Hand-over note after the visit to the conveyor builder

The customer builds level packing-line conveyors and needs a worm gear speed reducer between its 2 hp, 1,750 rpm motors and the belts' chain drives. It expects to take 4,000 a year.

- **Speed and torque:** exactly 175 rpm, because the existing sprockets set the belt speed. At least 60 N m, ten hours a day, in either direction. A loaded start briefly takes 2.5 times the motor's rated torque.
- **Chain pull:** up to 4,000 N across the output shaft, 25 mm from the housing.
- **Motor:** NEMA 143TC/145TC face, with a 114.3 mm spigot and four 3/8-16 bolts on a 149.2 mm circle. Its shaft is 22.225 mm in diameter and 54 mm long, with a 4.76 mm key.
- **Output:** at right angles to the motor, on the right seen from it. The sprockets need a 25.4 mm shaft, 108 mm long, with a 6.35 mm key to ANSI B17.1.
- **Mounting:** four 3/8-16 bolts, 114.3 mm apart along the motor's axis and 73 mm across. Most units stand on a flat frame. Some hang from a cross beam 150 mm wide, centred on the bolts. All stay upright.
- **Room:** no more than 215 mm from the motor's face to the back, and 210 mm high. One fitter lifts it into place, so no more than 15 kg without the motor.
- **Surroundings:** dusty halls up to 30 °C, with some splashing. The customer's crews will not do routine oil changes.
- **Cost:** aim for a works cost below $700.

Our gear works has its own foundry and machine shop. It has no thread grinder, and its hobbing machine cuts only spur and helical gears.

**Design reasoning**

**What the motor and the chain put in**

The motor gives 1,490 W / 183 rad/s = 8.1 N m. With an estimated efficiency of 87 %, a 10:1 ratio delivers 8.13 × 10 × 0.87 = 70.7 N m. I size for that figure, since the motor can always supply it. A loaded start raises it to 177 N m. The chain's 4,000 N bends the output shaft on every turn, so that is a fatigue load.

**Worm above the wheel, motor shaft inside the worm**

The motor flange is 165 mm across. With the worm on top, its axis lies 106.3 mm above the base and the flange clears a flat frame by 24 mm. The same 160 mm box turned over would put the axis at 53.7 mm, and the flange would hang 29 mm below the frame's surface.

A coupling between motor and worm is the usual alternative to a hollow worm. It needs a keyed stub of about 25 mm and a seal behind the motor's shaft before the first bearing can start. That makes the unit about 245 mm long, against 215 allowed. I make the worm's end a quill instead, bored 22.24 mm, so the motor's shaft reaches into the front bearing. The length falls to 193 mm. The sliding fit also keeps worm thrust out of the motor.

**Ten to one on 50.8 mm centres**

One start and ten teeth would give the ratio, but ten teeth are badly undercut at a 20° pressure angle. Three starts and 30 teeth avoid that. The normal module is 2.5 and the lead angle 17°. The wheel's pitch diameter is 78.4 mm, so its tooth force is 2 × 70.7 / 0.0784 = 1,800 N, which becomes the worm's thrust. At a loaded start it reaches 4,500 N.

The usual wear rule puts the teeth at 69 to 90 N m, depending on how the face is counted. This is an estimate still to be tested, and it rules out smaller centres. Larger ones raise the worm and its flange, and only 21 mm of height is left.

**Teeth without a thread grinder or a worm-wheel hob**

Our hobbing machine could cut a plain helical wheel, but that touches a worm at a point. At these centres I want line contact, so the teeth wrap the worm. They are milled on five axes from the finished bore, at an estimated 90 minutes a wheel. The wheel is CuSn12 bronze, cast against chills in one piece with its hub.

The worm is 31CrMoV9. A carburised worm distorts in hardening and needs its thread ground. Nitriding moves the steel little, so the lathe finishes the thread first and the flanks only need polishing afterwards. Seats, thread tips and quill are ground.

**Two pairs of taper roller bearings**

Both shafts carry thrust either way, so each has two taper roller bearings, face to face. The worm's 32007 pair sits in one 62 mm bore. The front cup stands on a shoulder, and the rear cup on shims and a circlip. The shims leave 0.08 to 0.15 mm of end play cold, because the worm runs warmer than the box.

The output shaft has a 32006 pair with effective centres 65 mm apart. The chain pulls 58 mm outside the near one, which therefore carries 4,000 × (65 + 58) / 65 = 7,600 N from the chain alone. Shims behind the near cup centre the wheel, and shims under the side cover set 0.05 to 0.08 mm of end play.

The shaft is 42CrMo4, turned from quenched and tempered bar. Where it drops to 25.4 mm, bending is 4,000 × 40 / 1,609 = 99 MPa, so a 6 mm radius eases the step. At the near cone's undercut it is about 4,000 × 58 / 2,551 = 91 MPa.

**One casting from motor face to output boss**

A separate motor adapter would make a simpler box, but it adds a casting, a machined register and a ring of bolts. The cost aim decides for one sand casting. It is parted through the worm's axis, with one core for the hollows. Flutes in the neck make room for the motor bolts' heads.

Aluminium would be lighter, but 15 kg does not require it. It would also outgrow the steel shaft: over the 92 mm between the output cups' backs, a 70 K rise adds 92 × 11e-6 × 70 = 0.07 mm, which doubles the end play. I use cast iron with 8 mm side walls. The wall that takes the cover's bolts is 19 mm thick, and posts inside the corners take the frame bolts.

The side cover is also cast iron. Its spigot fits an 86 mm bore, which lets the 82.2 mm wheel through.

**Keeping oil in and dust out**

The box holds 0.47 litre of polyglycol oil and has no vent for dust or water to enter. Oil stands to the lower edge of the level port, about halfway up the lowest rollers of the worm's bearings and nearly 8 mm below the input seal's lip. The wheel carries it up to the mesh.

The wall behind the motor is only 8 mm long at the seal. That is too short for a 7 mm seal and its stop, so a pressed-in steel carrier holds it. Seals, end cap and cover O-ring are FKM for the hot oil.

**What we buy**

Bearings, seals, end cap, circlip, O-ring, ring shims, wheel key, bolts, taper plugs, drive pins and the quill's shipping cap are stock items. We laser cut the cover's shims and the nameplate.

**Getting the wheel past the worm**

1. The near output cup with its shims and the worm's front cup go into the box.
2. The worm goes in from the rear with both cones pressed on.
3. The wheel is keyed and pressed onto its shaft, and the output cones follow.
4. The wrapped teeth cannot slide sideways past the thread. The worm is therefore drawn back about 30 mm and lifted slightly while the output shaft enters through the side, then screwed forward into mesh.
5. The cover goes on with its cup, shims and O-ring, and the output's end play is checked.
6. The worm's rear cup, shims and circlip follow, and its end play and the tooth contact are checked.
7. Carrier, seals and end cap are pressed in. Then come the drain plug, oil, level plug, nameplate and quill cap.

**Check against the brief**

- **Speed:** met, 30/3 gives exactly 175 rpm, either way.
- **60 N m, ten hours a day:** to be tested. The motor can deliver 70.7 N m, but at that load the teeth have no sure reserve, so I rate the unit at service factor 1.0.
- **Loaded start:** to be tested. The wheel's key presses on the bronze with 177 / 0.016 / 90 mm² = 123 MPa if the press fit carries nothing. The teeth's bending stress at 4,500 N still has to be calculated.
- **Chain pull:** to be tested. I estimate a fatigue reserve of about 1.8 at the undercut, and about 1.5 at the rated 4,670 N. The near bearing's life under chain and tooth forces must be worked out before release.
- **Motor and sprocket fits:** met, except that the sprocket's 6.35 mm key isn't in the model yet and must be added to the bought parts. The flange has a 114.3 mm recess and four holes on a 149.2 mm circle. The quill's bore runs to 56 mm behind the motor's face, for a 54 mm shaft. The output extension is 25.4 × 108 mm with a 6.39 mm keyway, on the right seen from the motor.
- **Mounting:** met, with the 114.3 × 73 mm pattern on base and top. When the unit hangs, the flange rises 29 mm above the top face but stays 30 mm clear of the beam.
- **Length and height:** met, 193 and 189 mm against 215 and 210.
- **Mass:** met, 12.8 kg of the 15 allowed.
- **Heat, dust and splashing at 30 °C:** to be tested. Alone in still air at full load the sump could reach about 110 °C, so the motor's fan and the frame must take part of the heat. If they take too little, the box needs fins. Without a vent, I expect 0.3 to 0.4 bar inside.
- **No routine oil change:** to be tested. A sump near 110 °C would age the oil quickly, so its life at the measured temperature must be settled with its maker.
- **Cost:** not costed. The single casting, pressed-in end cap and stock bearings serve it, but 90 minutes of milling a wheel do not, so a costing has to come first.

Three trade-offs remain. Milling the wheels takes about 6,000 machine hours a year; whether our shop has them on five axes is open, and if not it needs another machine. The casting's thin walls cannot feed its heavy places, which need chills. The load can also drive a 17° worm backwards, so this is no brake; the level belts allow that.

design.py (build123d, millimetres) builds the pieces and their assembly, and ends with product, the parts list, where each made piece names the folder of its shop programs. Its other words: bodies: what moves as one, the first standing still; joins: how the copies of a body hold; joints: a tree, each at 0 in the pose drawn; loose: taken away before the rest moves; flexible: thin and springy; couples: gears, screws, belts and cables; order: each copy with the way it comes from, and how far; show: about six seconds of the product at work; yearly: how many are made in a year; spec: the ratings, loads, sizes and flows of such a product; aside: pushed off its place meanwhile; fills: oil, gas, sand, potting or vacuum in a vessel, not drawn; tolerances: datums, sizes and fits that matter, by piece. Part 1 of 2:

FILE: design.py
"""Worm gear speed reducer, 10:1, 2 in centres, NEMA 140TC quill input, 1 in output shaft."""
import math
from collections import namedtuple
from functools import cache

from build123d import *


# Axes: the worm lies along y, the output shaft along x below it
CENTRES, OUTPUT_Z = 50.8, 55.5
WORM_Z = OUTPUT_Z + CENTRES
WORM_AXIS = Plane((0, 0, WORM_Z), x_dir=(1, 0, 0), z_dir=(0, 1, 0))
OUTPUT_AXIS = Plane((0, 0, OUTPUT_Z), x_dir=(0, 0, 1), z_dir=(1, 0, 0))
CHAMFER, LEAD_IN, LEAD_IN_ANGLE = 0.5, 1, 30
EDGE_BREAK = 0.3  # milled on the rims of base, top and motor face, its bolt holes and the keyseats
UNDERCUT_R, UNDERCUT_DEPTH, UNDERCUT_W = 1, 0.2, 2.5  # DIN 509 E 1 x 0.2 at each ground shoulder

# Gearing, right-handed
MODULE, STARTS, TEETH = 2.5, 3, 30
LEAD_ANGLE, PRESSURE_ANGLE, BACKLASH = 17, 20, 0.25
WORM_D, WORM_ROOT_D, THREAD_L = 30.6, 18.4, 46
WHEEL_D, FACE_W, RIM_BEVEL = 82.2, 18, 2.5
THROAT_D, THROAT_R, TIP_ROOM = 80.8, 12, 0.6
CROWN = 0.04  # eases the teeth's ends, so that oil is drawn in and no edge bears
HOB_D = WORM_D + 2 * TIP_ROOM
AXIAL_PITCH = math.pi * MODULE / math.cos(math.radians(LEAD_ANGLE))
LEAD = STARTS * AXIAL_PITCH
FLANK = math.atan(math.tan(math.radians(PRESSURE_ANGLE)) / math.cos(math.radians(LEAD_ANGLE)))
WORM_PITCH_D = LEAD / math.pi / math.tan(math.radians(LEAD_ANGLE))
WHEEL_PITCH_D = TEETH * AXIAL_PITCH / math.pi
GROOVE_ROOT_W = AXIAL_PITCH / 2 + BACKLASH - (WORM_PITCH_D - WORM_ROOT_D) * math.tan(FLANK)
RIM_TURN = -360 / 4 / TEETH  # puts a tooth in the worm's groove

# Housing: the box, parted at x = 0
WIDTH, LENGTH, HEIGHT = 94, 142, 160
CORNER_R, BLEND_R, END_DRAFT = 13, 5, 3
BOSS_W, BOSS_R, BOSS_X, BOSS_DRAFT = 60, 9, 60, 8
REAR_D, REAR_Y, REAR_DRAFT, REAR_R = 75, 75, 20, 2
SEAM_W = 0.8
MOUNT_X, MOUNT_Y = 73, 114.3  # top pattern; the same underneath
MOUNT_D, MOUNT_PITCH, MOUNT_DRILL = 9.525, 25.4 / 16, 7.95  # 3/8-16 UNC
MOUNT_DEPTH, MOUNT_DRILLED = 15, 20

# Housing: the cored room
WALL, END_WALL, ROOM_R, WHEEL_ROOM = 8, 9, 3, 4
POST, POST_H = 23, 28
PAD_L, PAD_H, PAD_T = 72, 24, 5
FRAME_X, FRAME_Z, REAR_INNER_Y = -29, 106, 41

# Housing: the NEMA 143TC / 145TC motor face and its bell
FACE_Y, FLANGE_D, FLANGE_T, FLANGE_DRAFT = -118, 165, 13, 2
RECESS_D, RECESS_DEPTH, BOLT_CIRCLE, FLANGE_HOLE = 114.3, 4.8, 149.2, 10.3
RECESS_Y = FACE_Y + RECESS_DEPTH
LUG_R, LUG_W, LUG_RAMP, LUG_T = 84, 13, 30, 9.5
NECK_H, NECK_END_Y, NECK_BLEND = 97, -54, 7  # the neck is square, and as wide as the box
FLUTE_AT, FLUTE_OPEN, FLUTE_R = (56, 48), 100, 10  # bolt flutes: apex from the axis at the lug and at the box
BELL_D, BELL_W, BELL_R, BELL_FLARE = 108, 81, 22, 7
BELL_FLOOR_Y, HUB_D, HUB_Y = -89.5, 74, -88

# Taper roller bearings, in pairs face to face; the cones are pressed on, the cups slide in their bores
Taper = namedtuple("Taper", "bore outside width cup_w rollers roller_d angle lean")
WORM_BEARING = Taper(35, 62, 18, 14, 22, 6.3, 16.83, 14.92)  # 32007
OUTPUT_BEARING = Taper(30, 55, 17, 13, 19, 5.9, 16, 14.07)  # 32006
WORM_SEAT_D, CONE_SEAT_D = WORM_BEARING.bore + 0.018, OUTPUT_BEARING.bore + 0.021  # the upper limits of k6 and m6
WORM_BORE, CUP_D, TAPER_T, CUP_W = WORM_BEARING.outside, OUTPUT_BEARING.outside, OUTPUT_BEARING.width, OUTPUT_BEARING.cup_w
SHIM_T, SHIM_BORE, WORM_SHIM_BORE = 1, 45, 50

# Worm shaft; the quill takes the 7/8 in shaft and 3/16 in key of a NEMA 143TC motor
QUILL_Y, QUILL_D, QUILL_BORE, QUILL_DEPTH = -113, 33, 22.24, 55
QUILL_KEY_W, QUILL_KEY_TO = 4.8, 13.45
RELIEF_D, RELIEF_W, QUILL_DRILL = 27.5, 4, 21
NECK_D, NECK_R = 18, 3
COLLAR_D, COLLAR_L, REAR_COLLAR_L = 41, 6, 3  # the shoulders that the cones ask for

# Seals (shaft, outside, width), seal carrier, end cap and quill cap
INPUT_SEAL, OUTPUT_SEAL, SEAL_SUNK = (QUILL_D, 50, 7), (25.4, 38.1, 6.35), 0.5
CARRIER_Y, CARRIER_D = -95, 62
CARRIER_L, CARRIER_BORE, CARRIER_SEAT, CARRIER_TIGHT = 14, 47, 56, 0.06  # H7/r6
SEAL_FLOOR_X, SEAL_SHOULDER_D = BOSS_X - SEAL_SUNK - OUTPUT_SEAL[2], 34
END_CAP_W, END_CAP_WALL, END_CAP_RING, END_CAP_MARKS = 7, 2, (24.3, 27.7), 8
CAP_L, CAP_WALL, CAP_D, CAP_MOUTH, CAP_BRIM_D, CAP_SEAT = 21.5, 1, 31.7, 35.5, 42, 4

# The worm's front cup stands on a shoulder, the rear one on shims and a circlip, which also stops the end cap
BORE_CLIP_T, BORE_GROOVE_D, BORE_GROOVE_W = 2, 65, 2.15  # DIN 472 62 x 2
FRONT_CUP_Y, CLIP_BACK_Y = -80, REAR_Y - SEAL_SUNK - END_CAP_W
REAR_CUP_Y = CLIP_BACK_Y - BORE_CLIP_T - SHIM_T
FRONT_SEAT_Y, REAR_SEAT_Y = FRONT_CUP_Y + WORM_BEARING.width, REAR_CUP_Y - WORM_BEARING.width

# Output shaft: 1 in extension with a 1/4 x 1/8 in keyway to ANSI B17.1, centre holes DIN 332 A4
SHAFT_D, EXTENSION = OUTPUT_SEAL[0], 108
KEYWAY_W, KEYWAY_DEPTH, KEYWAY_L, KEYWAY_TURN = 6.39, 3.58, 90, 12
TIP_X = BOSS_X + EXTENSION
CENTRE_D, CENTRE_PILOT, CENTRE_DEPTH = 8.5, 4, 7.4

# The output shaft's shoulders; shims behind the near cup centre the wheel
CONE_X, WHEEL_SHOULDER_X, SHOULDER_D, STEP_L, STEP_R = 24, 16, 39, 4, 6
CUP_RELIEF_D, CUP_RELIEF = 48, 2

# The wheel's hub and its DIN 6885 key; it slides on a pilot until the key has entered
HUB_BORE, HUB_L, HUB_BOSS_D, HUB_R, CAGE_ROOM = 32, 50, 50, 2, 3
HUB_SEAT_D, PILOT_D, PILOT_X = HUB_BORE + 0.05, HUB_BORE - 0.05, -19
KEY_W, KEY_H, KEY_L = 10, 8, 40
KEY_SUNK, KEY_HUB, KEY_X = 5, 3.3, -9
CUP_X, CUP_FLOOR_X, FAR_CONE_X = CONE_X + TAPER_T, CONE_X + TAPER_T + SHIM_T, WHEEL_SHOULDER_X - HUB_L

# Side cover
SEAT_X, COVER_W, COVER_R, COVER_T, COVER_DRAFT = -48, 96, 9, 11.5, 2
EAR_T, EAR_FROM, EAR_SLOPE = 7, 28, 35
BOLT_PITCH, BOLT_HOLE, SPOT_D, SPOT_DEPTH = 75, 6.6, 14, 0.5

# The cover's shims, which set the output's end play, its bolts, jack holes, spigot, O-ring and cup seat
COVER_SHIM_T, COVER_SHIM_W, COVER_SHIM_BORE = 0.5, 95, 88.5
SEAT_AT = Plane((SEAT_X, 0, OUTPUT_Z), x_dir=(0, 0, 1), z_dir=(-1, 0, 0)).location
COVER_AT = SEAT_AT * Pos(0, 0, COVER_SHIM_T)
BOLT_D, BOLT_L = 6, 16
BOLT_DRILL, BOLT_TAPPED, BOLT_DRILLED = 5, 11.5, 13.5
JACKS = [(side * 42, side * 21) for side in (-1, 1)]  # two of its own bolts push the cover off
REGISTER_D, REGISTER_END, SPIGOT_PLAY, SPIGOT_L = 86, FRAME_X + ROOM_R + 1, 0.02, 10.5
ORING_BORE, ORING_CORD, ORING_GROOVE_W, ORING_AT, ORING_LEAD_IN = 81, 3, 4, 5, 2
SPIGOT_D, ORING_GROOVE = REGISTER_D - SPIGOT_PLAY, (-ORING_AT - ORING_GROOVE_W / 2, -ORING_AT + ORING_GROOVE_W / 2)
CUP_DEPTH = SEAT_X - COVER_SHIM_T - FAR_CONE_X + TAPER_T

# Oil ports Rp 1/8 for R 1/8 taper plugs, set with thread sealant; the box is filled up to the level port
PLUG_D, PLUG_PITCH, PLUG_L, PLUG_SOCKET, PLUG_DRILL, PORT_L = 9.728, 0.907, 8, 5, 8.7, 20
LEVEL_Y, LEVEL_Z, DRAIN_X, DRAIN_Z = -56, 87, -17, 13.5
DRAIN_Y = -LENGTH / 2 - DRAIN_X * math.tan(math.radians(END_DRAFT))
PLUGS_AT = [Plane((-WIDTH / 2, LEVEL_Y, LEVEL_Z), z_dir=(-1, 0, 0)).location, Plane((DRAIN_X, DRAIN_Y, DRAIN_Z), z_dir=(0, -1, 0)).location]

# Nameplate and its ISO 8746 pins
PLATE_L, PLATE_H, PLATE_T, PLATE_R, PLATE_Z = 60, 35, 0.5, 3, 130.5
PIN_PITCH, PIN_HEAD_D, PIN_HEAD_H = 52, 4.4, 1.5
PIN_D, PIN_L, PIN_DRILLED, PLATE_HOLE = 2.5, 5, 6, 2.8
PLATE_AT = Plane.YZ.offset(WIDTH / 2).location * Pos(0, PLATE_Z)


def slope(degrees):
    return math.tan(math.radians(degrees))


def step_up(d, z, way=1, edge=CHAMFER, angle=45):
    """The chamfered start of a diameter at z, which runs on along way."""
    return [(d - 2 * edge * slope(angle), z), (d, z + way * edge)][::way]


def mouth(d, z, way=1, edge=CHAMFER, angle=45):
    """The same for a bore."""
    return [(d + 2 * edge * slope(angle), z), (d, z + way * edge)][::way]


def undercut(d, z, way):
    """The rounded relief at a shoulder, whose seat runs on along way."""
    floor = d - 2 * UNDERCUT_DEPTH
    return [(floor, z, UNDERCUT_R), (floor, z + way * (UNDERCUT_W - UNDERCUT_DEPTH / slope(15))), (d, z + way * UNDERCUT_W)][::way]


def centre_hole(z, way):
    """From the axis out to a shaft's end at z; the shaft runs on along way."""
    cone, point = (CENTRE_D - CENTRE_PILOT) / 2 / slope(30), CENTRE_PILOT / 2 * slope(20)
    return [(0, z + way * (CENTRE_DEPTH + point)), (CENTRE_PILOT, z + way * CENTRE_DEPTH), (CENTRE_PILOT, z + way * cone), (CENTRE_D, z)][::way]


# Turned outlines as corners (diameter, z) or (diameter, z, radius)
THREAD_CONE, NECK_CONE = (WORM_D - NECK_D) / 2, (COLLAR_D - NECK_D) / 2
FRONT_UNDERCUT, REAR_UNDERCUT = undercut(WORM_SEAT_D, FRONT_SEAT_Y, -1), undercut(WORM_SEAT_D, REAR_SEAT_Y, 1)
WORM_FRONT = [*step_up(QUILL_D, QUILL_Y, 1, LEAD_IN, LEAD_IN_ANGLE), (QUILL_D, FRONT_CUP_Y - 2), (WORM_SEAT_D, FRONT_CUP_Y), *FRONT_UNDERCUT, *step_up(COLLAR_D, FRONT_SEAT_Y)]
WORM_MIDDLE = [(COLLAR_D, FRONT_SEAT_Y + COLLAR_L), (NECK_D, FRONT_SEAT_Y + COLLAR_L + NECK_CONE, NECK_R),
               (NECK_D, -THREAD_L / 2, NECK_R), (WORM_D, THREAD_CONE - THREAD_L / 2), (WORM_D, THREAD_L / 2 - THREAD_CONE), (NECK_D, THREAD_L / 2, NECK_R),
               (NECK_D, REAR_SEAT_Y - REAR_COLLAR_L - NECK_CONE, NECK_R), (COLLAR_D, REAR_SEAT_Y - REAR_COLLAR_L)]
WORM_REAR = [*step_up(COLLAR_D, REAR_SEAT_Y, -1), *REAR_UNDERCUT, *step_up(WORM_SEAT_D, REAR_CUP_Y, -1, LEAD_IN, LEAD_IN_ANGLE)]
SHAFT_END_X = FAR_CONE_X - TAPER_T
HUB_UNDERCUT, CONE_UNDERCUT = undercut(HUB_SEAT_D, WHEEL_SHOULDER_X, -1), undercut(CONE_SEAT_D, CONE_X, 1)
SHAFT_INNER = [*step_up(CONE_SEAT_D, SHAFT_END_X), (CONE_SEAT_D, FAR_CONE_X + 1), (PILOT_D, FAR_CONE_X + 3), (PILOT_D, PILOT_X), (HUB_SEAT_D, PILOT_X + 1),
               *HUB_UNDERCUT, *step_up(SHOULDER_D, WHEEL_SHOULDER_X)]
SHAFT_OUTER = [*step_up(SHOULDER_D, CONE_X, -1), *CONE_UNDERCUT, (CONE_SEAT_D, CUP_X), (SHAFT_D, CUP_X + STEP_L, STEP_R), *step_up(SHAFT_D, TIP_X, -1, LEAD_IN)]
KEYSEATS = [(HUB_BORE / 2 - KEY_SUNK, KEY_X, KEY_L, KEY_W), (SHAFT_D / 2 - KEYWAY_DEPTH, TIP_X, 2 * KEYWAY_L, KEYWAY_W)]  # floor, middle, length, width
WHEEL_FAR = [*step_up(HUB_BOSS_D, FAR_CONE_X, edge=CAGE_ROOM), (HUB_BOSS_D, -FACE_W / 2, HUB_R), *step_up(WHEEL_D, -FACE_W / 2, edge=RIM_BEVEL)]
WHEEL_NEAR = [*step_up(WHEEL_D, FACE_W / 2, -1, RIM_BEVEL), (HUB_BOSS_D, FACE_W / 2, HUB_R), *step_up(HUB_BOSS_D, WHEEL_SHOULDER_X, -1)]
WHEEL_INSIDE = [*mouth(HUB_BORE, FAR_CONE_X), *mouth(HUB_BORE, WHEEL_SHOULDER_X, -1, UNDERCUT_R)]
CARRIER_SPIGOT, CARRIER_H = CARRIER_SEAT + CARRIER_TIGHT, HUB_Y - CARRIER_Y
CARRIER_OUTSIDE = [*step_up(CARRIER_D, 0, edge=LEAD_IN), (CARRIER_D, CARRIER_H), (CARRIER_SPIGOT, CARRIER_H), *step_up(CARRIER_SPIGOT, CARRIER_L, -1, LEAD_IN, LEAD_IN_ANGLE)]
CARRIER_INSIDE = [*mouth(INPUT_SEAL[1], 0, 1, LEAD_IN, LEAD_IN_ANGLE), (INPUT_SEAL[1], SEAL_SUNK + INPUT_SEAL[2]), (CARRIER_BORE, SEAL_SUNK + INPUT_SEAL[2]), (CARRIER_BORE, CARRIER_L)]
COVER_BORE = [*mouth(CUP_D, -SPIGOT_L), (CUP_D, CUP_DEPTH), (CUP_RELIEF_D, CUP_DEPTH), (CUP_RELIEF_D - 2 * CUP_RELIEF, CUP_DEPTH + CUP_RELIEF)]


def square(pitch_u, pitch_v):
    return [(u * pitch_u / 2, v * pitch_v / 2) for u, v in ((1, 1), (-1, 1), (-1, -1), (1, -1))]


def drafted_half(length, radius):
    """Half of a section as wide as the box, whose two ends fall away from the parting at x = 0."""
    end = length / 2 - WIDTH / 2 * slope(END_DRAFT)
    with BuildSketch() as half:
        Polygon((0, length / 2), (0, -length / 2), (WIDTH / 2, -end), (WIDTH / 2, end), align=None)
        fillet(half.vertices().group_by(Axis.X)[-1], radius)
    return half.sketch


def turned(profile):
    """A body of revolution about z, from its corners."""
    with BuildPart() as body:
        with BuildSketch(Plane.XZ) as section:
            Polygon(*[(d / 2, z) for d, z, *_ in profile], align=None)
            for d, z, radius in (corner for corner in profile if len(corner) == 3):
                fillet(section.vertices().sort_by_distance((d / 2, z))[0], radius)
        revolve(axis=Axis.Z)
    return body.part


def blind_hole(drill_d, drilled, thread_d=0, tapped=0):
    """A hole down from z = 0 that ends in the drill's point, with its thread if it has one."""
    top = [(thread_d, 0), (thread_d, -tapped), (drill_d, -tapped)] if thread_d else [(drill_d, 0)]
    return turned([(0, 0), *top, (drill_d, -drilled), (0, -drilled - drill_d / 2 * slope(20))])


def outside_corners(part):
    """The sharp edges that stand out of a body; on a core, they mould the casting's inside corners."""
    normals = {}
    for face in part.faces():
        for edge in face.edges():
            normals.setdefault(edge, []).append(face.normal_at(edge @ 0.5))
    return [edge for edge, (a, *b) in normals.items() if b and a.dot(b[0]) < 0.98 and not part.is_inside(edge @ 0.5 + (a - b[0]) * 0.1)]


def flute():
    """Room for the head of one motor bolt, behind the flange."""
    with BuildPart() as room:
        for apex, y in zip(FLUTE_AT, (FACE_Y + LUG_T, NECK_END_Y + 1)):
            with BuildSketch(WORM_AXIS.offset(y).rotated((0, 45, 0))) as vee:
                Polygon((apex, 0), *[(apex + 40, side * 40 * slope(FLUTE_OPEN / 2)) for side in (-1, 1)], align=None)
                fillet(vee.vertices().sort_by(Axis.X)[0], FLUTE_R)
        loft()
        fillet(room.faces().sort_by(Axis.Y)[0].edges().sort_by(SortBy.LENGTH)[:-1], 3)
    return room.part.rotate(Axis((BOLT_CIRCLE / math.sqrt(8), FACE_Y + LUG_T, 0), (0, 0, 1)), -1)  # the bolt's seat has draft too


@cache
def housing_outside():
    with BuildPart() as body:
        # one side of the parting: flange with its lugs, fluted neck, box
        with BuildSketch(WORM_AXIS.offset(FACE_Y)):
            Circle(FLANGE_D / 2)
            with PolarLocations(LUG_R - 2, 4, start_angle=45):
                Trapezoid(LUG_W + 8 / slope(LUG_RAMP), 4, LUG_RAMP, rotation=-90)
        extrude(amount=FLANGE_T)
        with BuildSketch():
            Polygon((0, FACE_Y), (LUG_R, FACE_Y), (LUG_R, FACE_Y + FLANGE_T - LUG_R * slope(FLANGE_DRAFT)), (0, FACE_Y + FLANGE_T), align=None)
        extrude(amount=2 * WORM_Z, mode=Mode.INTERSECT)
        with BuildSketch(WORM_AXIS.offset(FACE_Y)):
            add(drafted_half(NECK_H, CORNER_R - 1))
        extrude(amount=NECK_END_Y - FACE_Y)
        fillet([e for e in body.edges(Select.NEW) if e.center().X > 1 and e.center().Y > FACE_Y + 1], NECK_BLEND)
        add([flute(), flute().mirror(Plane.XY.offset(WORM_Z))], mode=Mode.SUBTRACT)
        with BuildSketch():
            add(drafted_half(LENGTH, CORNER_R))
        extrude(amount=HEIGHT)
        fillet(body.edges(Select.NEW), BLEND_R - 1)
        # round boss at the worm's far end
        with BuildSketch(Plane.YZ):
            with Locations((REAR_Y, WORM_Z)):
                Polygon((0, 0), (0, REAR_D / 2), (-20, REAR_D / 2 + 20 * slope(REAR_DRAFT)), (-20, 0), align=None)
        revolve(axis=Axis((0, 0, WORM_Z), (0, 1, 0)), revolution_arc=180)
        fillet([e for e in body.edges(Select.NEW) if e.center().X > 1], BLEND_R - 1)
        mirror(about=Plane.YZ)
        fillet(body.faces().filter_by(Axis.Y).sort_by(Axis.Y)[-1].edges(), REAR_R)
        # the parting's seam, up both ends of the box and the back of the flange
        for y, low, high in ((LENGTH / 2, 0, HEIGHT), (-LENGTH / 2, 0, HEIGHT), (FACE_Y + FLANGE_T, WORM_Z - FLANGE_D / 2 + 1, WORM_Z + FLANGE_D / 2 - 1)):
            with BuildSketch(Plane((0, y, low))):
                RegularPolygon(SEAM_W / 2, 4)
            extrude(amount=high - low)
        # square boss round the output seal
        with BuildSketch(OUTPUT_AXIS.offset(WIDTH / 2)):
            RectangleRounded(BOSS_W, BOSS_W, BOSS_R)
        extrude(amount=BOSS_X - WIDTH / 2, taper=BOSS_DRAFT)
        fillet(body.faces().filter_by(Axis.X).sort_by(Axis.X)[-2].inner_wires()[0].edges(), BLEND_R)
        fillet(body.faces().filter_by(Axis.X).sort_by(Axis.X)[-1].edges(), BLEND_R / 2)
        # raised seat of the cover
        with BuildSketch(OUTPUT_AXIS.offset(SEAT_X)):
            RectangleRounded(COVER_W + 1, COVER_W + 1, COVER_R)
        extrude(amount=-SEAT_X - WIDTH / 2, taper=-45)
    return body.part


@cache
def gear_room():
    """The cored room inside the box"""
    half_w, half_l = WIDTH / 2 - WALL, LENGTH / 2 - END_WALL
    with BuildPart() as room:
        with Locations((0, 0, HEIGHT / 2)):
            Box(2 * half_w, 2 * half_l, HEIGHT - 2 * WALL)
        with Locations((0, REAR_INNER_Y, WORM_Z - WORM_BORE / 2 - WALL)):  # block of the rear bearing
            Box(WIDTH, LENGTH, HEIGHT, align=(Align.CENTER, Align.MIN, Align.MIN), mode=Mode.SUBTRACT)
        with BuildSketch(OUTPUT_AXIS):  # room round the wheel
            Circle(WHEEL_D / 2 + WHEEL_ROOM)
        extrude(amount=half_w, both=True)
        for z, way in ((0, 1), (HEIGHT, -1)):  # posts of the mounting holes
            with BuildSketch(Plane.XY.offset(z)):
                with Locations(*square(MOUNT_X + POST / 2, MOUNT_Y + POST / 2)):
                    RectangleRounded(1.5 * POST, 1.5 * POST, POST / 2)
            extrude(amount=way * POST_H, mode=Mode.SUBTRACT)
        with Locations((FRAME_X, 0, FRAME_Z)):  # thick wall that takes the cover's bolts
            Box(WIDTH, LENGTH, HEIGHT, align=(Align.MAX, Align.CENTER, Align.MAX), mode=Mode.SUBTRACT)
        with BuildSketch(Plane.YZ.offset(half_w)):  # pad behind the nameplate
            with Locations((0, PLATE_Z)):
                SlotOverall(PAD_L, PAD_H)
        extrude(amount=-PAD_T, taper=30, mode=Mode.SUBTRACT)
        with BuildSketch(OUTPUT_AXIS.offset(half_w)):  # boss of the near cup
            Circle(CUP_D / 2 + WALL)
        extrude(amount=CUP_X - CUP_W - half_w, taper=10, mode=Mode.SUBTRACT)
        fillet(outside_corners(room.part), ROOM_R)
        with BuildSketch(WORM_AXIS.offset(-half_l)):  # way for the boring bar
            Circle(WORM_BORE / 2 + 1)
        extrude(amount=half_l + REAR_INNER_Y)
    return room.part


def bell_room():
    """The cored hollow of the bell: round at the mouth, square further in."""
    with BuildPart() as room:
        with BuildSketch(WORM_AXIS.offset(FACE_Y)):
            RectangleRounded(BELL_W, BELL_W, BELL_R)
        extrude(amount=BELL_FLOOR_Y - FACE_Y)
        fillet(room.faces().sort_by(Axis.Y)[-1].edges(), 3)
        add(WORM_AXIS * turned([(0, FACE_Y), (BELL_D, FACE_Y), (BELL_D, RECESS_Y + 0.5), (BELL_W - 6, RECESS_Y + BELL_FLARE), (0, RECESS_Y + BELL_FLARE)]))
        fillet([e for e in room.edges(Select.NEW) if e.center().Y > RECESS_Y], BLEND_R)
        fillet(room.edges().filter_by_position(Axis.Y, RECESS_Y, RECESS_Y + 1).filter_by(GeomType.CIRCLE), 2)
    return room.part


def make_housing():
    with BuildPart() as housing:
        add(housing_outside())
        add([gear_room(), bell_room()], mode=Mode.SUBTRACT)
        # motor recess, spot face and seat of the seal carrier, and one bore for both worm cups and the end cap
        groove = [(WORM_BORE, CLIP_BACK_Y - BORE_GROOVE_W), (BORE_GROOVE_D, CLIP_BACK_Y - BORE_GROOVE_W), (BORE_GROOVE_D, CLIP_BACK_Y), (WORM_BORE, CLIP_BACK_Y)]
        add(WORM_AXIS * turned([(0, FACE_Y), *mouth(RECESS_D, FACE_Y), (RECESS_D, RECESS_Y), (HUB_D, RECESS_Y), (HUB_D, HUB_Y), *mouth(CARRIER_SEAT, HUB_Y), (CARRIER_SEAT, FRONT_CUP_Y),
                                (WORM_BORE, FRONT_CUP_Y), *groove, *mouth(WORM_BORE, REAR_Y, -1, LEAD_IN, LEAD_IN_ANGLE), (0, REAR_Y)]), mode=Mode.SUBTRACT)
        with BuildSketch(WORM_AXIS.offset(FACE_Y)):
            with PolarLocations(BOLT_CIRCLE / 2, 4, start_angle=45):
                Circle(FLANGE_HOLE / 2)
        extrude(amount=FLANGE_T, mode=Mode.SUBTRACT)
        # cover register, cup seat and seal bore
        add(OUTPUT_AXIS * turned([(0, SEAT_X), *mouth(REGISTER_D, SEAT_X, 1, ORING_LEAD_IN, LEAD_IN_ANGLE), (REGISTER_D, REGISTER_END), (0, REGISTER_END)]), mode=Mode.SUBTRACT)
        add(OUTPUT_AXIS * turned([(0, CUP_X - CUP_W), *mouth(CUP_D, CUP_X - CUP_W), (CUP_D, CUP_FLOOR_X), (CUP_RELIEF_D, CUP_FLOOR_X),
                                  (CUP_RELIEF_D, CUP_FLOOR_X + CUP_RELIEF), (SEAL_SHOULDER_D, CUP_FLOOR_X + CUP_RELIEF), (SEAL_SHOULDER_D, SEAL_FLOOR_X),
                                  (OUTPUT_SEAL[1], SEAL_FLOOR_X), *mouth(OUTPUT_SEAL[1], BOSS_X, -1, LEAD_IN, LEAD_IN_ANGLE), (0, BOSS_X)]), mode=Mode.SUBTRACT)
        with Locations(Plane.XY.offset(HEIGHT), Plane.XY.reverse()):
            with Locations(*square(MOUNT_X, MOUNT_Y)):
                add(blind_hole(MOUNT_DRILL, MOUNT_DRILLED, MOUNT_D, MOUNT_DEPTH), mode=Mode.SUBTRACT)
        with Locations(SEAT_AT):
            with Locations(*square(BOLT_PITCH, BOLT_PITCH)):
                add(blind_hole(BOLT_DRILL, BOLT_DRILLED, BOLT_D, BOLT_TAPPED), mode=Mode.SUBTRACT)
        with Locations(PLATE_AT):
            with GridLocations(PIN_PITCH, 0, 2, 1):
                add(blind_hole(PIN_D, PIN_DRILLED), mode=Mode.SUBTRACT)
        with Locations(*PLUGS_AT):  # level and drain ports
            Cylinder(PLUG_D / 2, 2 * PORT_L, mode=Mode.SUBTRACT)
    return housing.part


def make_side_cover():
    """The joint face lies on z = 0, the spigot below it."""
    low, high = ORING_GROOVE
    with BuildPart() as cover:
        add(cover_plate())
        add(turned([(0, -SPIGOT_L), *step_up(SPIGOT_D, -SPIGOT_L, edge=LEAD_IN), (SPIGOT_D, low), (ORING_BORE, low), (ORING_BORE, high), (SPIGOT_D, high), (SPIGOT_D, 0), (0, 0)]))
        add(turned([(0, -SPIGOT_L), *COVER_BORE, (0, CUP_DEPTH + CUP_RELIEF)]), mode=Mode.SUBTRACT)
        with Locations(*[(x, y, EAR_T - SPOT_DEPTH) for x, y in square(BOLT_PITCH, BOLT_PITCH)]):
            Hole(BOLT_HOLE / 2)
            Cylinder(SPOT_D / 2, COVER_T, align=(Align.CENTER, Align.CENTER, Align.MIN), mode=Mode.SUBTRACT)
        with Locations(*JACKS):
            Cylinder(BOLT_D / 2, COVER_T, align=(Align.CENTER, Align.CENTER, Align.MIN), mode=Mode.SUBTRACT)
    return cover.part


def make_cover_shim():
    """A pack of leaves, picked at assembly for 0.05 to 0.08 of end play and drawn as one"""
    with BuildPart() as shim:
        with BuildSketch():
            RectangleRounded(COVER_SHIM_W, COVER_SHIM_W, COVER_R)
            Circle(COVER_SHIM_BORE / 2, mode=Mode.SUBTRACT)
            with Locations(*square(BOLT_PITCH, BOLT_PITCH)):
                Circle(BOLT_HOLE / 2, mode=Mode.SUBTRACT)
        extrude(amount=COVER_SHIM_T)
    return shim.part


def cover_plate():
    """The cover's outside as cast: a square slab with sunk corners."""
    with BuildPart() as plate:
        for to in (0, COVER_T):  # parted at the corners' level
            with BuildSketch(Plane.XY.offset(EAR_T)):
                RectangleRounded(COVER_W, COVER_W, COVER_R)
            extrude(amount=to - EAR_T, taper=COVER_DRAFT)
        with BuildSketch(Plane.XY.offset(EAR_T)):
            with Locations(*square(2 * EAR_FROM + COVER_W / 2, 2 * EAR_FROM + COVER_W / 2)):
                RectangleRounded(COVER_W / 2, COVER_W / 2, COVER_R)
        extrude(amount=COVER_T, taper=-EAR_SLOPE, mode=Mode.SUBTRACT)
        fillet([e for e in plate.edges().filter_by_position(Axis.Z, EAR_T, EAR_T) if max(abs(e.center().X), abs(e.center().Y)) < COVER_W / 2 - 5], 3)
        fillet(plate.faces().sort_by(Axis.Z)[-1].edges(), 1.5)
    return plate.part


def make_worm_shaft():
    """z is the product's y."""
    depth = (WORM_D - WORM_ROOT_D) / 2 + 0.5
    wide = GROOVE_ROOT_W / 2 + depth * math.tan(FLANK)
    with BuildPart() as groove:  # one turn of one start
        with BuildSketch(Plane.XZ):
            Polygon((WORM_ROOT_D / 2, -GROOVE_ROOT_W / 2), (WORM_ROOT_D / 2 + depth, -wide), (WORM_ROOT_D / 2 + depth, wide), (WORM_ROOT_D / 2, GROOVE_ROOT_W / 2), align=None)
        with BuildLine():
            Helix(LEAD, LEAD, WORM_PITCH_D / 2)
        sweep(is_frenet=True)
    with BuildPart() as worm:
        add(turned([(0, QUILL_Y), *WORM_FRONT, *WORM_MIDDLE, *WORM_REAR, *centre_hole(REAR_CUP_Y, -1)]))
        for start in range(STARTS):
            for turn in (-1, 0):
                add(Pos(0, 0, turn * LEAD) * Rot(0, 0, 360 / STARTS * start) * groove.part, mode=Mode.SUBTRACT)
        bottom = QUILL_Y + QUILL_DEPTH
        add(turned([(0, QUILL_Y), *mouth(QUILL_BORE, QUILL_Y), (QUILL_BORE, bottom - RELIEF_W), (RELIEF_D, bottom - RELIEF_W), (RELIEF_D, bottom),
                    (QUILL_DRILL, bottom), (QUILL_DRILL, bottom + 1), (0, bottom + 1 + QUILL_DRILL / 2 * slope(20))]), mode=Mode.SUBTRACT)
        with BuildSketch(Plane.XY.offset(QUILL_Y)):
            Rectangle(QUILL_KEY_TO, QUILL_KEY_W, align=(Align.MIN, Align.CENTER))
        extrude(amount=QUILL_DEPTH - RELIEF_W, mode=Mode.SUBTRACT)
    return worm.part


def gap_edge(z, radius, side):
    """The angle out to which a hob shaped like the worm sweeps one side of a gap, at height z and this radius of the wheel."""
    reach = []
    for r in (HOB_D / 2 - k * (HOB_D - NECK_D) / 200 for k in range(101)):
        x = CENTRES - math.sqrt(max(r * r - z * z, 0))
        if x <= radius + 1e-6:
            flank = AXIAL_PITCH / 4 + CROWN * (2 * z / FACE_W) ** 2 + (WORM_PITCH_D / 2 - r) * math.tan(FLANK) + side * LEAD * math.asin(z / r) / math.tau
            swing = math.acos(min(x / radius, 1))
            reach.append(2 * flank / WHEEL_PITCH_D + abs(swing - 2 * radius * math.sin(swing) / WHEEL_PITCH_D))
    return side * math.degrees(max(reach))


def tooth_gap():
    """One gap of the wheel, lofted through slices across its face; it wraps the worm, so they touch along lines."""
    with BuildPart() as gap:
        for z in (k * (FACE_W + 1) / 8 for k in range(-4, 5)):
            root = CENTRES - math.sqrt(HOB_D**2 / 4 - z * z)
            radii = [root + (WHEEL_D / 2 + 0.4 - root) * (k / 8) ** 1.5 for k in range(9)]
            left, right = [[Vector(radius, 0).rotate(Axis.Z, gap_edge(z, radius, side)) for radius in radii] for side in (-1, 1)]
            with BuildSketch(Plane.XY.offset(z)):
                with BuildLine():
                    Spline(*left)
                    Line(left[-1], right[-1])
                    Spline(*right[::-1])
                    Line(right[0], left[0])
                make_face()
        loft()
    return gap.part


def make_worm_wheel():
    """Throated bronze wheel in one piece with its hub, keyed toward its own +x"""
    gap = tooth_gap()
    with BuildPart() as wheel:
        add(turned(WHEEL_FAR + WHEEL_NEAR + WHEEL_INSIDE[::-1]))
        Torus(THROAT_D / 2 + THROAT_R, THROAT_R, mode=Mode.SUBTRACT)
        with BuildSketch():
            Rectangle(HUB_BORE / 2 + KEY_HUB, KEY_W, align=(Align.MIN, Align.CENTER))
        extrude(amount=HUB_L, both=True, mode=Mode.SUBTRACT)
        with PolarLocations(0, TEETH, start_angle=RIM_TURN - KEYWAY_TURN):
            add(gap, mode=Mode.SUBTRACT)
    return wheel.part


def make_output_shaft():
    """z is the product's x; both keyseats face its own +x."""
    with BuildPart() as shaft:
        add(turned([*centre_hole(SHAFT_END_X, 1), *SHAFT_INNER, *SHAFT_OUTER, *centre_hole(TIP_X, -1)]))
        for floor, middle, length, width in KEYSEATS:
            with BuildSketch(Plane.YZ.offset(floor)):
                with Locations((0, middle)):
                    SlotOverall(length, width, rotation=90)
            extrude(amount=KEY_H, mode=Mode.SUBTRACT)
    return shaft.part


def make_seal_carrier():
    with BuildPart() as carrier:
        add(turned(CARRIER_OUTSIDE + CARRIER_INSIDE[::-1]))
    return carrier.part


def make_nameplate():
    with BuildPart() as plate:
        with BuildSketch():
            RectangleRounded(PLATE_L, PLATE_H, PLATE_R)
            with GridLocations(PIN_PITCH, 0, 2, 1):
                Circle(PLATE_HOLE / 2, mode=Mode.SUBTRACT)
        extrude(amount=PLATE_T)
    return plate.part


# Bought parts
def make_quill_cap():
    """Tapered shipping cap, closed at z = 0; the quill's end spreads its wall by 0.6 across."""
    with BuildPart() as cap:
        add(turned([(0, 0), (CAP_D + 2 * CAP_WALL, 0, 1.5 * CAP_WALL), (CAP_MOUTH + 2 * CAP_WALL, CAP_L - CAP_WALL, CAP_WALL / 2), (CAP_BRIM_D, CAP_L - CAP_WALL), (CAP_BRIM_D, CAP_L),
                    (CAP_MOUTH, CAP_L), (CAP_D, CAP_WALL, CAP_WALL / 2), (0, CAP_WALL)]))
    return cap.part


def roller_apex(b):
    """Where a bearing's cones meet on its axis, from the cup's back."""
    return 0.47 * b.width - (b.bore + b.outside) / 4 / slope(b.lean)


def make_bearing_cup(b):
    with BuildPart() as cup:
        add(turned([(0.08 + 2 * (z - roller_apex(b)) * slope(b.angle), z) for z in (b.cup_w, 0)] + [(b.outside, 0, 1), (b.outside, b.cup_w)]))
    return cup.part


def make_bearing_cone(b):
    """Inner ring, rollers and cage, in the cup's coordinates."""
    apex, taper, long, pitch_d = roller_apex(b), b.angle - b.lean, 0.68 * b.width, (b.bore + b.outside) / 2
    low, high, reach = 0.13 * b.width, 0.81 * b.width, pitch_d / 2 / math.sin(math.radians(b.lean))
    d_low, d_high = [0.1 + 2 * (z - apex) * slope(b.lean - taper) for z in (low, high)]
    cage, flare = pitch_d + 0.4 * b.roller_d, 0.82 * b.width * slope(b.lean)
    with BuildPart() as cone:
        add(turned([(cage - flare, 1), (cage + flare, b.width - 2), (cage + flare - 1.4, b.width - 2), (cage - flare - 1.4, 1)]))
        with Locations(*[Rot(0, 0, 360 * k / b.rollers) * Pos(0, 0, apex) * Rot(0, b.lean, 0) * Pos(0, 0, reach) for k in range(b.rollers)]):
            Cone((reach - long / 2) * slope(taper), (reach + long / 2) * slope(taper), long)
        add(turned([(b.bore, 0), (d_low + 1.4, 0), (d_low + 1.4, low), (d_low, low), (d_high, high), (d_high + 4.1, high), (d_high + 4.1, b.width), (b.bore, b.width, 1)]))
    return cone.part


def make_seal(shaft, outside, width):
    """Lip seal with its garter spring, drawn as fitted; the air side lies on z = 0."""
    case = [(0.93, 0), (1, 0.1), (1, 0.9), (0.93, 1), (0.76, 1), (0.72, 0.95), (0.72, 0.28)]
    lip = [(0.3, 0.28), (0.25, 0.42), (0.3, 0.56), (0.3, 0.76), (0.36, 0.8), (0.36, 0.88), (0.3, 0.95), (0.23, 0.95), (0, 0.72), (0.205, 0.28), (0.22, 0.2), (0, 0.1), (0, 0.04), (0.18, 0.02), (0.3, 0.13), (0.45, 0.13), (0.48, 0)]
    with BuildPart() as seal:
        with BuildSketch(Plane.XZ):
            Polygon(*[(shaft / 2 + a * (outside - shaft) / 2, b * width) for a, b in case], *[(shaft / 2 + a * width, b * width) for a, b in lip], align=None)
            with Locations((shaft / 2 + 0.34 * width, 0.66 * width)):
                Circle(0.07 * width)
        revolve(axis=Axis.Z)
    return seal.part


def make_end_cap():
    """Rubber-covered steel cup, drawn as fitted; its face lies on z = 0."""
    inside = WORM_BORE - 2 * END_CAP_WALL
    with BuildPart() as cap:
        add(turned([(0, 0), (WORM_BORE - 1, 0), (WORM_BORE, -0.5), (WORM_BORE, 0.5 - END_CAP_W), (WORM_BORE - 1, -END_CAP_W), (inside, -END_CAP_W), (inside, -END_CAP_WALL), (0, -END_CAP_WALL)]))
        with BuildSketch():
            Circle(END_CAP_RING[1])
            Circle(END_CAP_RING[0], mode=Mode.SUBTRACT)
        extrude(amount=-0.3, mode=Mode.SUBTRACT)
        with PolarLocations(sum(END_CAP_RING) / 2, END_CAP_MARKS, start_angle=30):
            Box(2.5, 4.5, 2, mode=Mode.SUBTRACT)
    return cap.part


def make_bore_circlip():
    outer, band, lug, hole, gap = BORE_GROOVE_D / 2, 5.5, 7.3, 2.5, 8.1
    with BuildPart() as ring:
        with BuildSketch():
            Circle(outer + band)
            with Locations((0, -0.2 * band)):
                Circle(outer - 0.8 * band, mode=Mode.SUBTRACT)
            with Locations((0, -outer)):
                RectangleRounded(gap + 4 * hole, 2 * (lug + 0.5), 1)
            Circle(outer, mode=Mode.INTERSECT)
            Rectangle(gap, 2 * outer, align=(Align.CENTER, Align.MAX), mode=Mode.SUBTRACT)
            with Locations(*[(side * (gap / 2 + hole), lug - hole - outer + 0.5) for side in (-1, 1)]):
                Circle(hole / 2, mode=Mode.SUBTRACT)
        extrude(amount=BORE_CLIP_T)
    return ring.part


def make_wheel_key():
    with BuildPart() as key:
        with BuildSketch():
            SlotOverall(KEY_L, KEY_W)
        extrude(amount=KEY_H)
        chamfer(key.faces().filter_by(Axis.Z).edges(), CHAMFER)
    return key.part


def make_shim(bore, seat):
    """A pack of thin rings, picked at assembly and drawn as one"""
    with BuildPart() as shim:
        with BuildSketch():
            Circle(seat / 2 - 0.1)
            Circle(bore / 2, mode=Mode.SUBTRACT)
        extrude(amount=SHIM_T)
    return shim.part


def make_o_ring():
    with BuildPart() as ring:
        Torus((ORING_BORE + ORING_CORD) / 2, ORING_CORD / 2)
    return ring.part


def make_cover_bolt():
    with BuildPart() as bolt:
        with BuildSketch():
            RegularPolygon(5, 6, major_radius=False)
        extrude(amount=4)
        add(turned([(0, 0), (10, 0), (12, 0.8), (12, 3.2), (10, 4), (0, 4)]), mode=Mode.INTERSECT)
        add(turned([(0, 0), (BOLT_D, 0), (BOLT_D, 0.6 - BOLT_L), (BOLT_D - 1.2, -BOLT_L), (0, -BOLT_L)]))
    return bolt.part


def make_oil_plug():
    with BuildPart() as plug:
        Cylinder(PLUG_D / 2, PLUG_L, align=(Align.CENTER, Align.CENTER, Align.MAX))
        chamfer(plug.edges().filter_by(GeomType.CIRCLE), 0.6 * PLUG_PITCH)
        with BuildSketch():
            RegularPolygon(PLUG_SOCKET / 2, 6, major_radius=False)
        extrude(amount=-PLUG_L / 2, mode=Mode.SUBTRACT)
    return plug.part


def make_drive_pin():
    with BuildPart() as pin:
        with BuildSketch(Plane.XZ):
            with BuildLine():
                TangentArc((0, PIN_HEAD_H), (PIN_HEAD_D / 2, 0), tangent=(1, 0))
                Polyline((PIN_HEAD_D / 2, 0), (PIN_D / 2 + 0.03, 0), (PIN_D / 2 + 0.03, 0.75 - PIN_L), (0.38 * PIN_D, -PIN_L), (0, -PIN_L), (0, PIN_HEAD_H))
            make_face()
        revolve(axis=Axis.Z)
    return pin.part

if __name__ == "__main__":
    worm_at, output_at = WORM_AXIS.location, OUTPUT_AXIS.location * Rot(0, 0, KEYWAY_TURN)
    near_cup, far_cup = output_at * Pos(0, 0, CUP_X) * Rot(180, 0, 0), output_at * Pos(0, 0, SHAFT_END_X)
    front_cup, rear_cup = worm_at * Pos(0, 0, FRONT_CUP_Y), worm_at * Pos(0, 0, REAR_CUP_Y) * Rot(180, 0, 0)
    cup, cone = make_bearing_cup(OUTPUT_BEARING), make_bearing_cone(OUTPUT_BEARING)
    worm_cup, worm_cone = make_bearing_cup(WORM_BEARING), make_bearing_cone(WORM_BEARING)
    bolt, plug, pin = make_cover_bolt(), make_oil_plug(), make_drive_pin()
    assembly = Compound(children=[
        Location() * make_housing(),  # Housing-1
        SEAT_AT * make_cover_shim(),  # Cover shim-1
        COVER_AT * make_side_cover(),  # Side cover-1
        *[COVER_AT * Pos(x, y, EAR_T - SPOT_DEPTH) * bolt for x, y in square(BOLT_PITCH, BOLT_PITCH)],  # Cover bolt, thread lock
        COVER_AT * Pos(0, 0, -ORING_AT) * make_o_ring(),  # Cover O-ring-1
        worm_at * make_worm_shaft(),  # Worm shaft-1
        *[place * worm_cup for place in (front_cup, rear_cup)],  # Input bearing cup
        *[place * worm_cone for place in (front_cup, rear_cup)],  # Input bearing cone
        worm_at * Pos(0, 0, REAR_CUP_Y) * make_shim(WORM_SHIM_BORE, WORM_BORE),  # Input shim-1
        worm_at * Pos(0, 0, CLIP_BACK_Y - BORE_CLIP_T) * make_bore_circlip(),  # Bore circlip-1
        worm_at * Pos(0, 0, CARRIER_Y) * make_seal_carrier(),  # Seal carrier-1
        worm_at * Pos(0, 0, CARRIER_Y + SEAL_SUNK) * make_seal(*INPUT_SEAL),  # Input seal-1
        worm_at * Pos(0, 0, REAR_Y - SEAL_SUNK) * make_end_cap(),  # End cap-1
        worm_at * Pos(0, 0, QUILL_Y - CAP_SEAT) * make_quill_cap(),  # Quill cap-1
        output_at * make_output_shaft(),  # Output shaft-1
        output_at * Pos(HUB_BORE / 2 - KEY_SUNK, 0, KEY_X) * Rot(0, 90, 0) * make_wheel_key(),  # Wheel key-1
        output_at * make_worm_wheel(),  # Worm wheel-1
        *[place * cup for place in (near_cup, far_cup)],  # Bearing cup
        *[place * cone for place in (near_cup, far_cup)],  # Bearing cone
        output_at * Pos(0, 0, CUP_X) * make_shim(SHIM_BORE, CUP_D),  # Shim-1
        output_at * Pos(0, 0, BOSS_X - SEAL_SUNK) * Rot(180, 0, 0) * make_seal(*OUTPUT_SEAL),  # Output seal-1
        *[place * plug for place in PLUGS_AT],  # Oil plug
        PLATE_AT * make_nameplate(),  # Nameplate-1
        *[PLATE_AT * Pos(side * PIN_PITCH / 2, 0, PLATE_T) * pin for side in (-1, 1)],  # Drive pin
    ])

X, Y, BACK_X, BACK_Y = [1, 0, 0], [0, 1, 0], [-1, 0, 0], [0, -1, 0]
GREEN = "#4d7a73 paint"  # the unit is sprayed whole, bolts, plugs and end cap too, and its motor face and bell stay bare
RACE = {"material": "bearing steel 100Cr6", "finish": "ground steel"}
INPUT_TAPER, OUTPUT_TAPER = {"bought": "taper roller bearing 32007, 35 x 62 x 18", **RACE}, {"bought": "taper roller bearing 32006, 30 x 55 x 17", **RACE}
SHIMS = {"material": "steel strip, cold rolled", "finish": "steel"}
WORM_SET = ["Worm shaft-1", "Input bearing cone-1", "Input bearing cone-2"]
product = {
    "name": "Worm gear speed reducer",
    "yearly": 4000,
    "pieces": {
        "Housing": {"folder": "housing", "material": "cast iron", "finish": GREEN,
                    "threads": [{"male": False, "d": PLUG_D, "pitch": PLUG_PITCH, "from": place.position, "to": (place * Pos(0, 0, -PLUG_L - 2)).position} for place in PLUGS_AT]},
        "Side cover": {"folder": "side_cover", "material": "cast iron", "finish": GREEN},
        "Cover shim": {"folder": "cover_shim", "material": "steel DC01", "finish": "steel"},
        "Worm shaft": {"folder": "worm_shaft", "material": "nitriding steel 31CrMoV9", "finish": "ground steel"},
        "Worm wheel": {"folder": "worm_wheel", "material": "bronze CuSn12", "finish": "bronze"},
        "Output shaft": {"folder": "output_shaft", "material": "alloy steel 42CrMo4", "finish": "ground steel"},
        "Seal carrier": {"folder": "seal_carrier", "material": "mild steel S235", "finish": "zinc steel"},
        "Nameplate": {"folder": "nameplate", "material": "aluminium 5052-H32", "finish": "aluminium"},
        "Quill cap": {"bought": "tapered protective cap for a 33 shaft, 21.5 long, LDPE", "material": "LDPE", "finish": "#c8231e plastic", "flexible": True, "grams": 3},
        "Input bearing cup": {**INPUT_TAPER, "grams": 72},
        "Input bearing cone": {**INPUT_TAPER, "grams": 152},
        "Bearing cup": {**OUTPUT_TAPER, "grams": 56},
        "Bearing cone": {**OUTPUT_TAPER, "grams": 114},
        "Bore circlip": {"bought": "bore circlip DIN 472 62 x 2, groove 65 x 2.15", "material": "spring steel", "finish": "blackened spring steel", "flexible": True, "grams": 12},
        "Input seal": {"bought": "rotary shaft seal 33 x 50 x 7, type AS, FKM", "material": "rubber FKM", "finish": "black rubber", "grams": 16},
        "Output seal": {"bought": "rotary shaft seal 25.4 x 38.1 x 6.35, type AS, FKM", "material": "rubber FKM", "finish": "#6b5c40 rubber", "grams": 10},
        "End cap": {"bought": "end cap seal 62 x 7, FKM on steel", "material": "rubber FKM", "finish": GREEN, "grams": 30},
        "Cover O-ring": {"bought": "ORING 81x3", "material": "rubber FKM"},
        "Wheel key": {"bought": "parallel key DIN6885 A 10 x 8 x 40, steel C45", "material": "steel C45", "finish": "bright steel", "grams": 24},
        "Shim": {"bought": "shim ring 45 x 55 x 1, steel, DIN 988, made up from rings of 0.1 to 1", **SHIMS, "grams": 6},
        "Input shim": {"bought": "shim ring 50 x 62 x 1, steel, DIN 988, made up from rings of 0.1 to 1", **SHIMS, "grams": 8},  # for 0.08 to 0.15 of end play, cold
        "Cover bolt, thread lock": {"bought": "ISO4017 M6x16", "finish": GREEN},
        "Oil plug": {"bought": "taper screw plug DIN906 R1/8, steel, hexagon socket 5", "material": "mild steel S235", "finish": GREEN, "grams": 3.6,
                     "threads": [{"male": True, "d": PLUG_D, "pitch": PLUG_PITCH, "taper": "1:16", "from": [0, 0, 0], "to": [0, 0, -PLUG_L]}]},
        "Drive pin": {"bought": "grooved pin 2.5 x 5, round head, steel, ISO 8746", "material": "mild steel", "finish": "zinc steel", "grams": 0.3},
    },
    "bodies": {  # rollers and cages run slower than their cones
        "case": ["Housing-1"],
        "worm": WORM_SET,
        "wheel": ["Output shaft-1", "Wheel key-1", "Worm wheel-1", "Bearing cone-1", "Bearing cone-2"],
        "cap": ["Quill cap-1"],
    },
    "joins": [[a, b, "press"] for a, b in [
        ("Input bearing cone-1", "Worm shaft-1"), ("Input bearing cone-2", "Worm shaft-1"),
        ("Worm wheel-1", "Output shaft-1"), ("Bearing cone-1", "Output shaft-1"), ("Bearing cone-2", "Output shaft-1"),
        ("Seal carrier-1", "Housing-1"),  # also sealed with retaining compound
        ("Input seal-1", "Seal carrier-1"), ("Output seal-1", "Housing-1"), ("End cap-1", "Housing-1"), ("Drive pin-1", "Housing-1"), ("Drive pin-2", "Housing-1")]],
    "joints": [
        {"name": "input", "type": "hinge", "on": "case", "moves": "worm", "at": [0, 0, WORM_Z], "axis": Y},
        {"name": "output", "type": "hinge", "on": "case", "moves": "wheel", "at": [0, 0, OUTPUT_Z], "axis": X},
        {"name": "cap", "type": "slide", "on": "worm", "moves": "cap", "at": [0, QUILL_Y, WORM_Z], "axis": BACK_Y, "range": [0, 60], "loose": True},  # pulled off before the motor goes on
    ],
    "couples": [{"follows": "output", "drive": "input", "ratio": STARTS / TEETH, "between": ["Worm wheel-1", "Worm shaft-1"]}],
    "order": [
        {"put": ["Housing-1"]},
        {"put": ["Shim-1"], "from": BACK_X, "travel": 100},
        {"put": ["Bearing cup-1"], "from": BACK_X, "travel": 100},
        {"put": ["Input bearing cup-1"], "from": Y, "travel": 160},
        {"group": "input", "steps": [
            {"put": ["Worm shaft-1"]},
            {"put": ["Input bearing cone-1"], "from": BACK_Y, "travel": 55},
            {"put": ["Input bearing cone-2"], "from": Y, "travel": 25}]},
        {"put": ["@input"], "from": Y, "travel": 195},
        {"group": "output", "steps": [
            {"put": ["Output shaft-1"]},
            {"put": ["Wheel key-1"], "from": [0, -slope(KEYWAY_TURN), 1], "travel": 15},
            {"put": ["Worm wheel-1"], "from": BACK_X, "travel": 75},
            {"put": ["Bearing cone-1"], "from": X, "travel": 150},
            {"put": ["Bearing cone-2"], "from": BACK_X, "travel": 25}]},
        {"put": ["@output"], "from": BACK_X, "travel": 225, "aside": {copy: [0, 31, 2.4] for copy in WORM_SET}},  # the worm is drawn back out of mesh with its cones on, and screwed home after
        {"group": "cover", "steps": [
            {"put": ["Side cover-1"]},
            {"put": ["Bearing cup-2"], "from": X, "travel": 20},
            {"put": ["Cover shim-1"], "from": X, "travel": 15},
            {"put": ["Cover O-ring-1"], "from": X, "travel": 15}]},
        {"put": ["@cover"], "from": BACK_X, "travel": 30},
        {"put": [f"Cover bolt, thread lock-{n}" for n in (1, 2, 3, 4)], "from": BACK_X, "travel": 25},
        {"put": ["Input bearing cup-2"], "from": Y, "travel": 30},
        {"put": ["Input shim-1"], "from": Y, "travel": 15},
        {"put": ["Bore circlip-1"], "from": Y, "travel": 15},
        {"group": "carrier", "steps": [
            {"put": ["Seal carrier-1"]},
            {"put": ["Input seal-1"], "from": BACK_Y, "travel": 15}]},
        {"put": ["@carrier"], "from": BACK_Y, "travel": 45},
        {"put": ["Output seal-1"], "from": X, "travel": 120},
        {"put": ["End cap-1"], "from": Y, "travel": 15},
        {"put": ["Oil plug-2"], "from": BACK_Y, "travel": 60},
        {"put": ["Oil plug-1"], "from": BACK_X, "travel": 20},
        {"put": ["Nameplate-1"], "from": X, "travel": 20},
        {"put": ["Drive pin-1", "Drive pin-2"], "from": X, "travel": 10},
        {"put": ["Quill cap-1"], "from": BACK_Y, "travel": 30},
    ],
    "show": [{"move": {"cap": 60}, "seconds": 1}, {"move": {"input": 3600}, "seconds": 5, "steady": True}],
    "fills": [{"in": "Housing-1", "of": "polyglycol gear oil", "litres": 0.47}],  # up to the level port, halfway up the lowest rollers of the worm's bearings; sealed, with no vent
    "tolerances": {  # a shaft is drawn at its upper limit, a bore at its lower one
        "Housing": {"general": "ISO 2768-mK", "datums": [[0, 0, 0], [SEAT_X + ORING_AT, 0, OUTPUT_Z + REGISTER_D / 2], [SEAT_X, BOLT_PITCH / 2 + BOLT_D, OUTPUT_Z + BOLT_PITCH / 2]],
                    "features": [{"at": [0, FRONT_CUP_Y + 7, WORM_Z + WORM_BORE / 2], "size": "H6", "position": 0.03, "ra": 1.6},
                                 {"at": [0, REAR_CUP_Y - 7, WORM_Z + WORM_BORE / 2], "size": "H6", "position": 0.03, "ra": 1.6},
                                 {"at": [0, HUB_Y + 4, WORM_Z + CARRIER_SEAT / 2], "size": "H7", "position": 0.05, "ra": 1.6},
                                 {"at": [0, FRONT_CUP_Y, WORM_Z + CARRIER_SEAT / 2 + 1], "place": 0.1},
                                 {"at": [0, CLIP_BACK_Y, WORM_Z + WORM_BORE / 2 + 0.7], "place": 0.1},
                                 {"at": [SEAT_X + ORING_AT, 0, OUTPUT_Z + REGISTER_D / 2], "size": "H7", "ra": 1.6},
                                 {"at": [CUP_X - CUP_W / 2, 0, OUTPUT_Z + CUP_D / 2], "size": "H7", "position": 0.03, "ra": 1.6},
                                 {"at": [CUP_FLOOR_X, 0, OUTPUT_Z + CUP_D / 2 - 1.5], "place": 0.05},
                                 {"at": [SEAL_FLOOR_X + 3, 0, OUTPUT_Z + OUTPUT_SEAL[1] / 2], "size": "H8", "position": 0.1, "ra": 3.2},
                                 {"at": [0, FACE_Y + RECESS_DEPTH / 2, WORM_Z + RECESS_D / 2], "size": "H8", "position": 0.05}]},
        "Side cover": {"general": "ISO 2768-mK", "datums": [[COVER_W / 2 - 2, 0, 0], [SPIGOT_D / 2, 0, ORING_GROOVE[0] - 1]],
                       "features": [*[{"at": [SPIGOT_D / 2, 0, z], "size": "h6", "ra": 1.6} for z in (ORING_GROOVE[0] - 1, ORING_GROOVE[1] + 1)],
                                    {"at": [ORING_BORE / 2, 0, -ORING_AT], "size": "h9", "position": 0.05, "ra": 1.6},
                                    {"at": [CUP_D / 2, 0, -CUP_W / 4], "size": "H7", "position": 0.03, "ra": 1.6},
                                    {"at": [CUP_D / 2 - 1.5, 0, CUP_DEPTH], "place": 0.05}]},
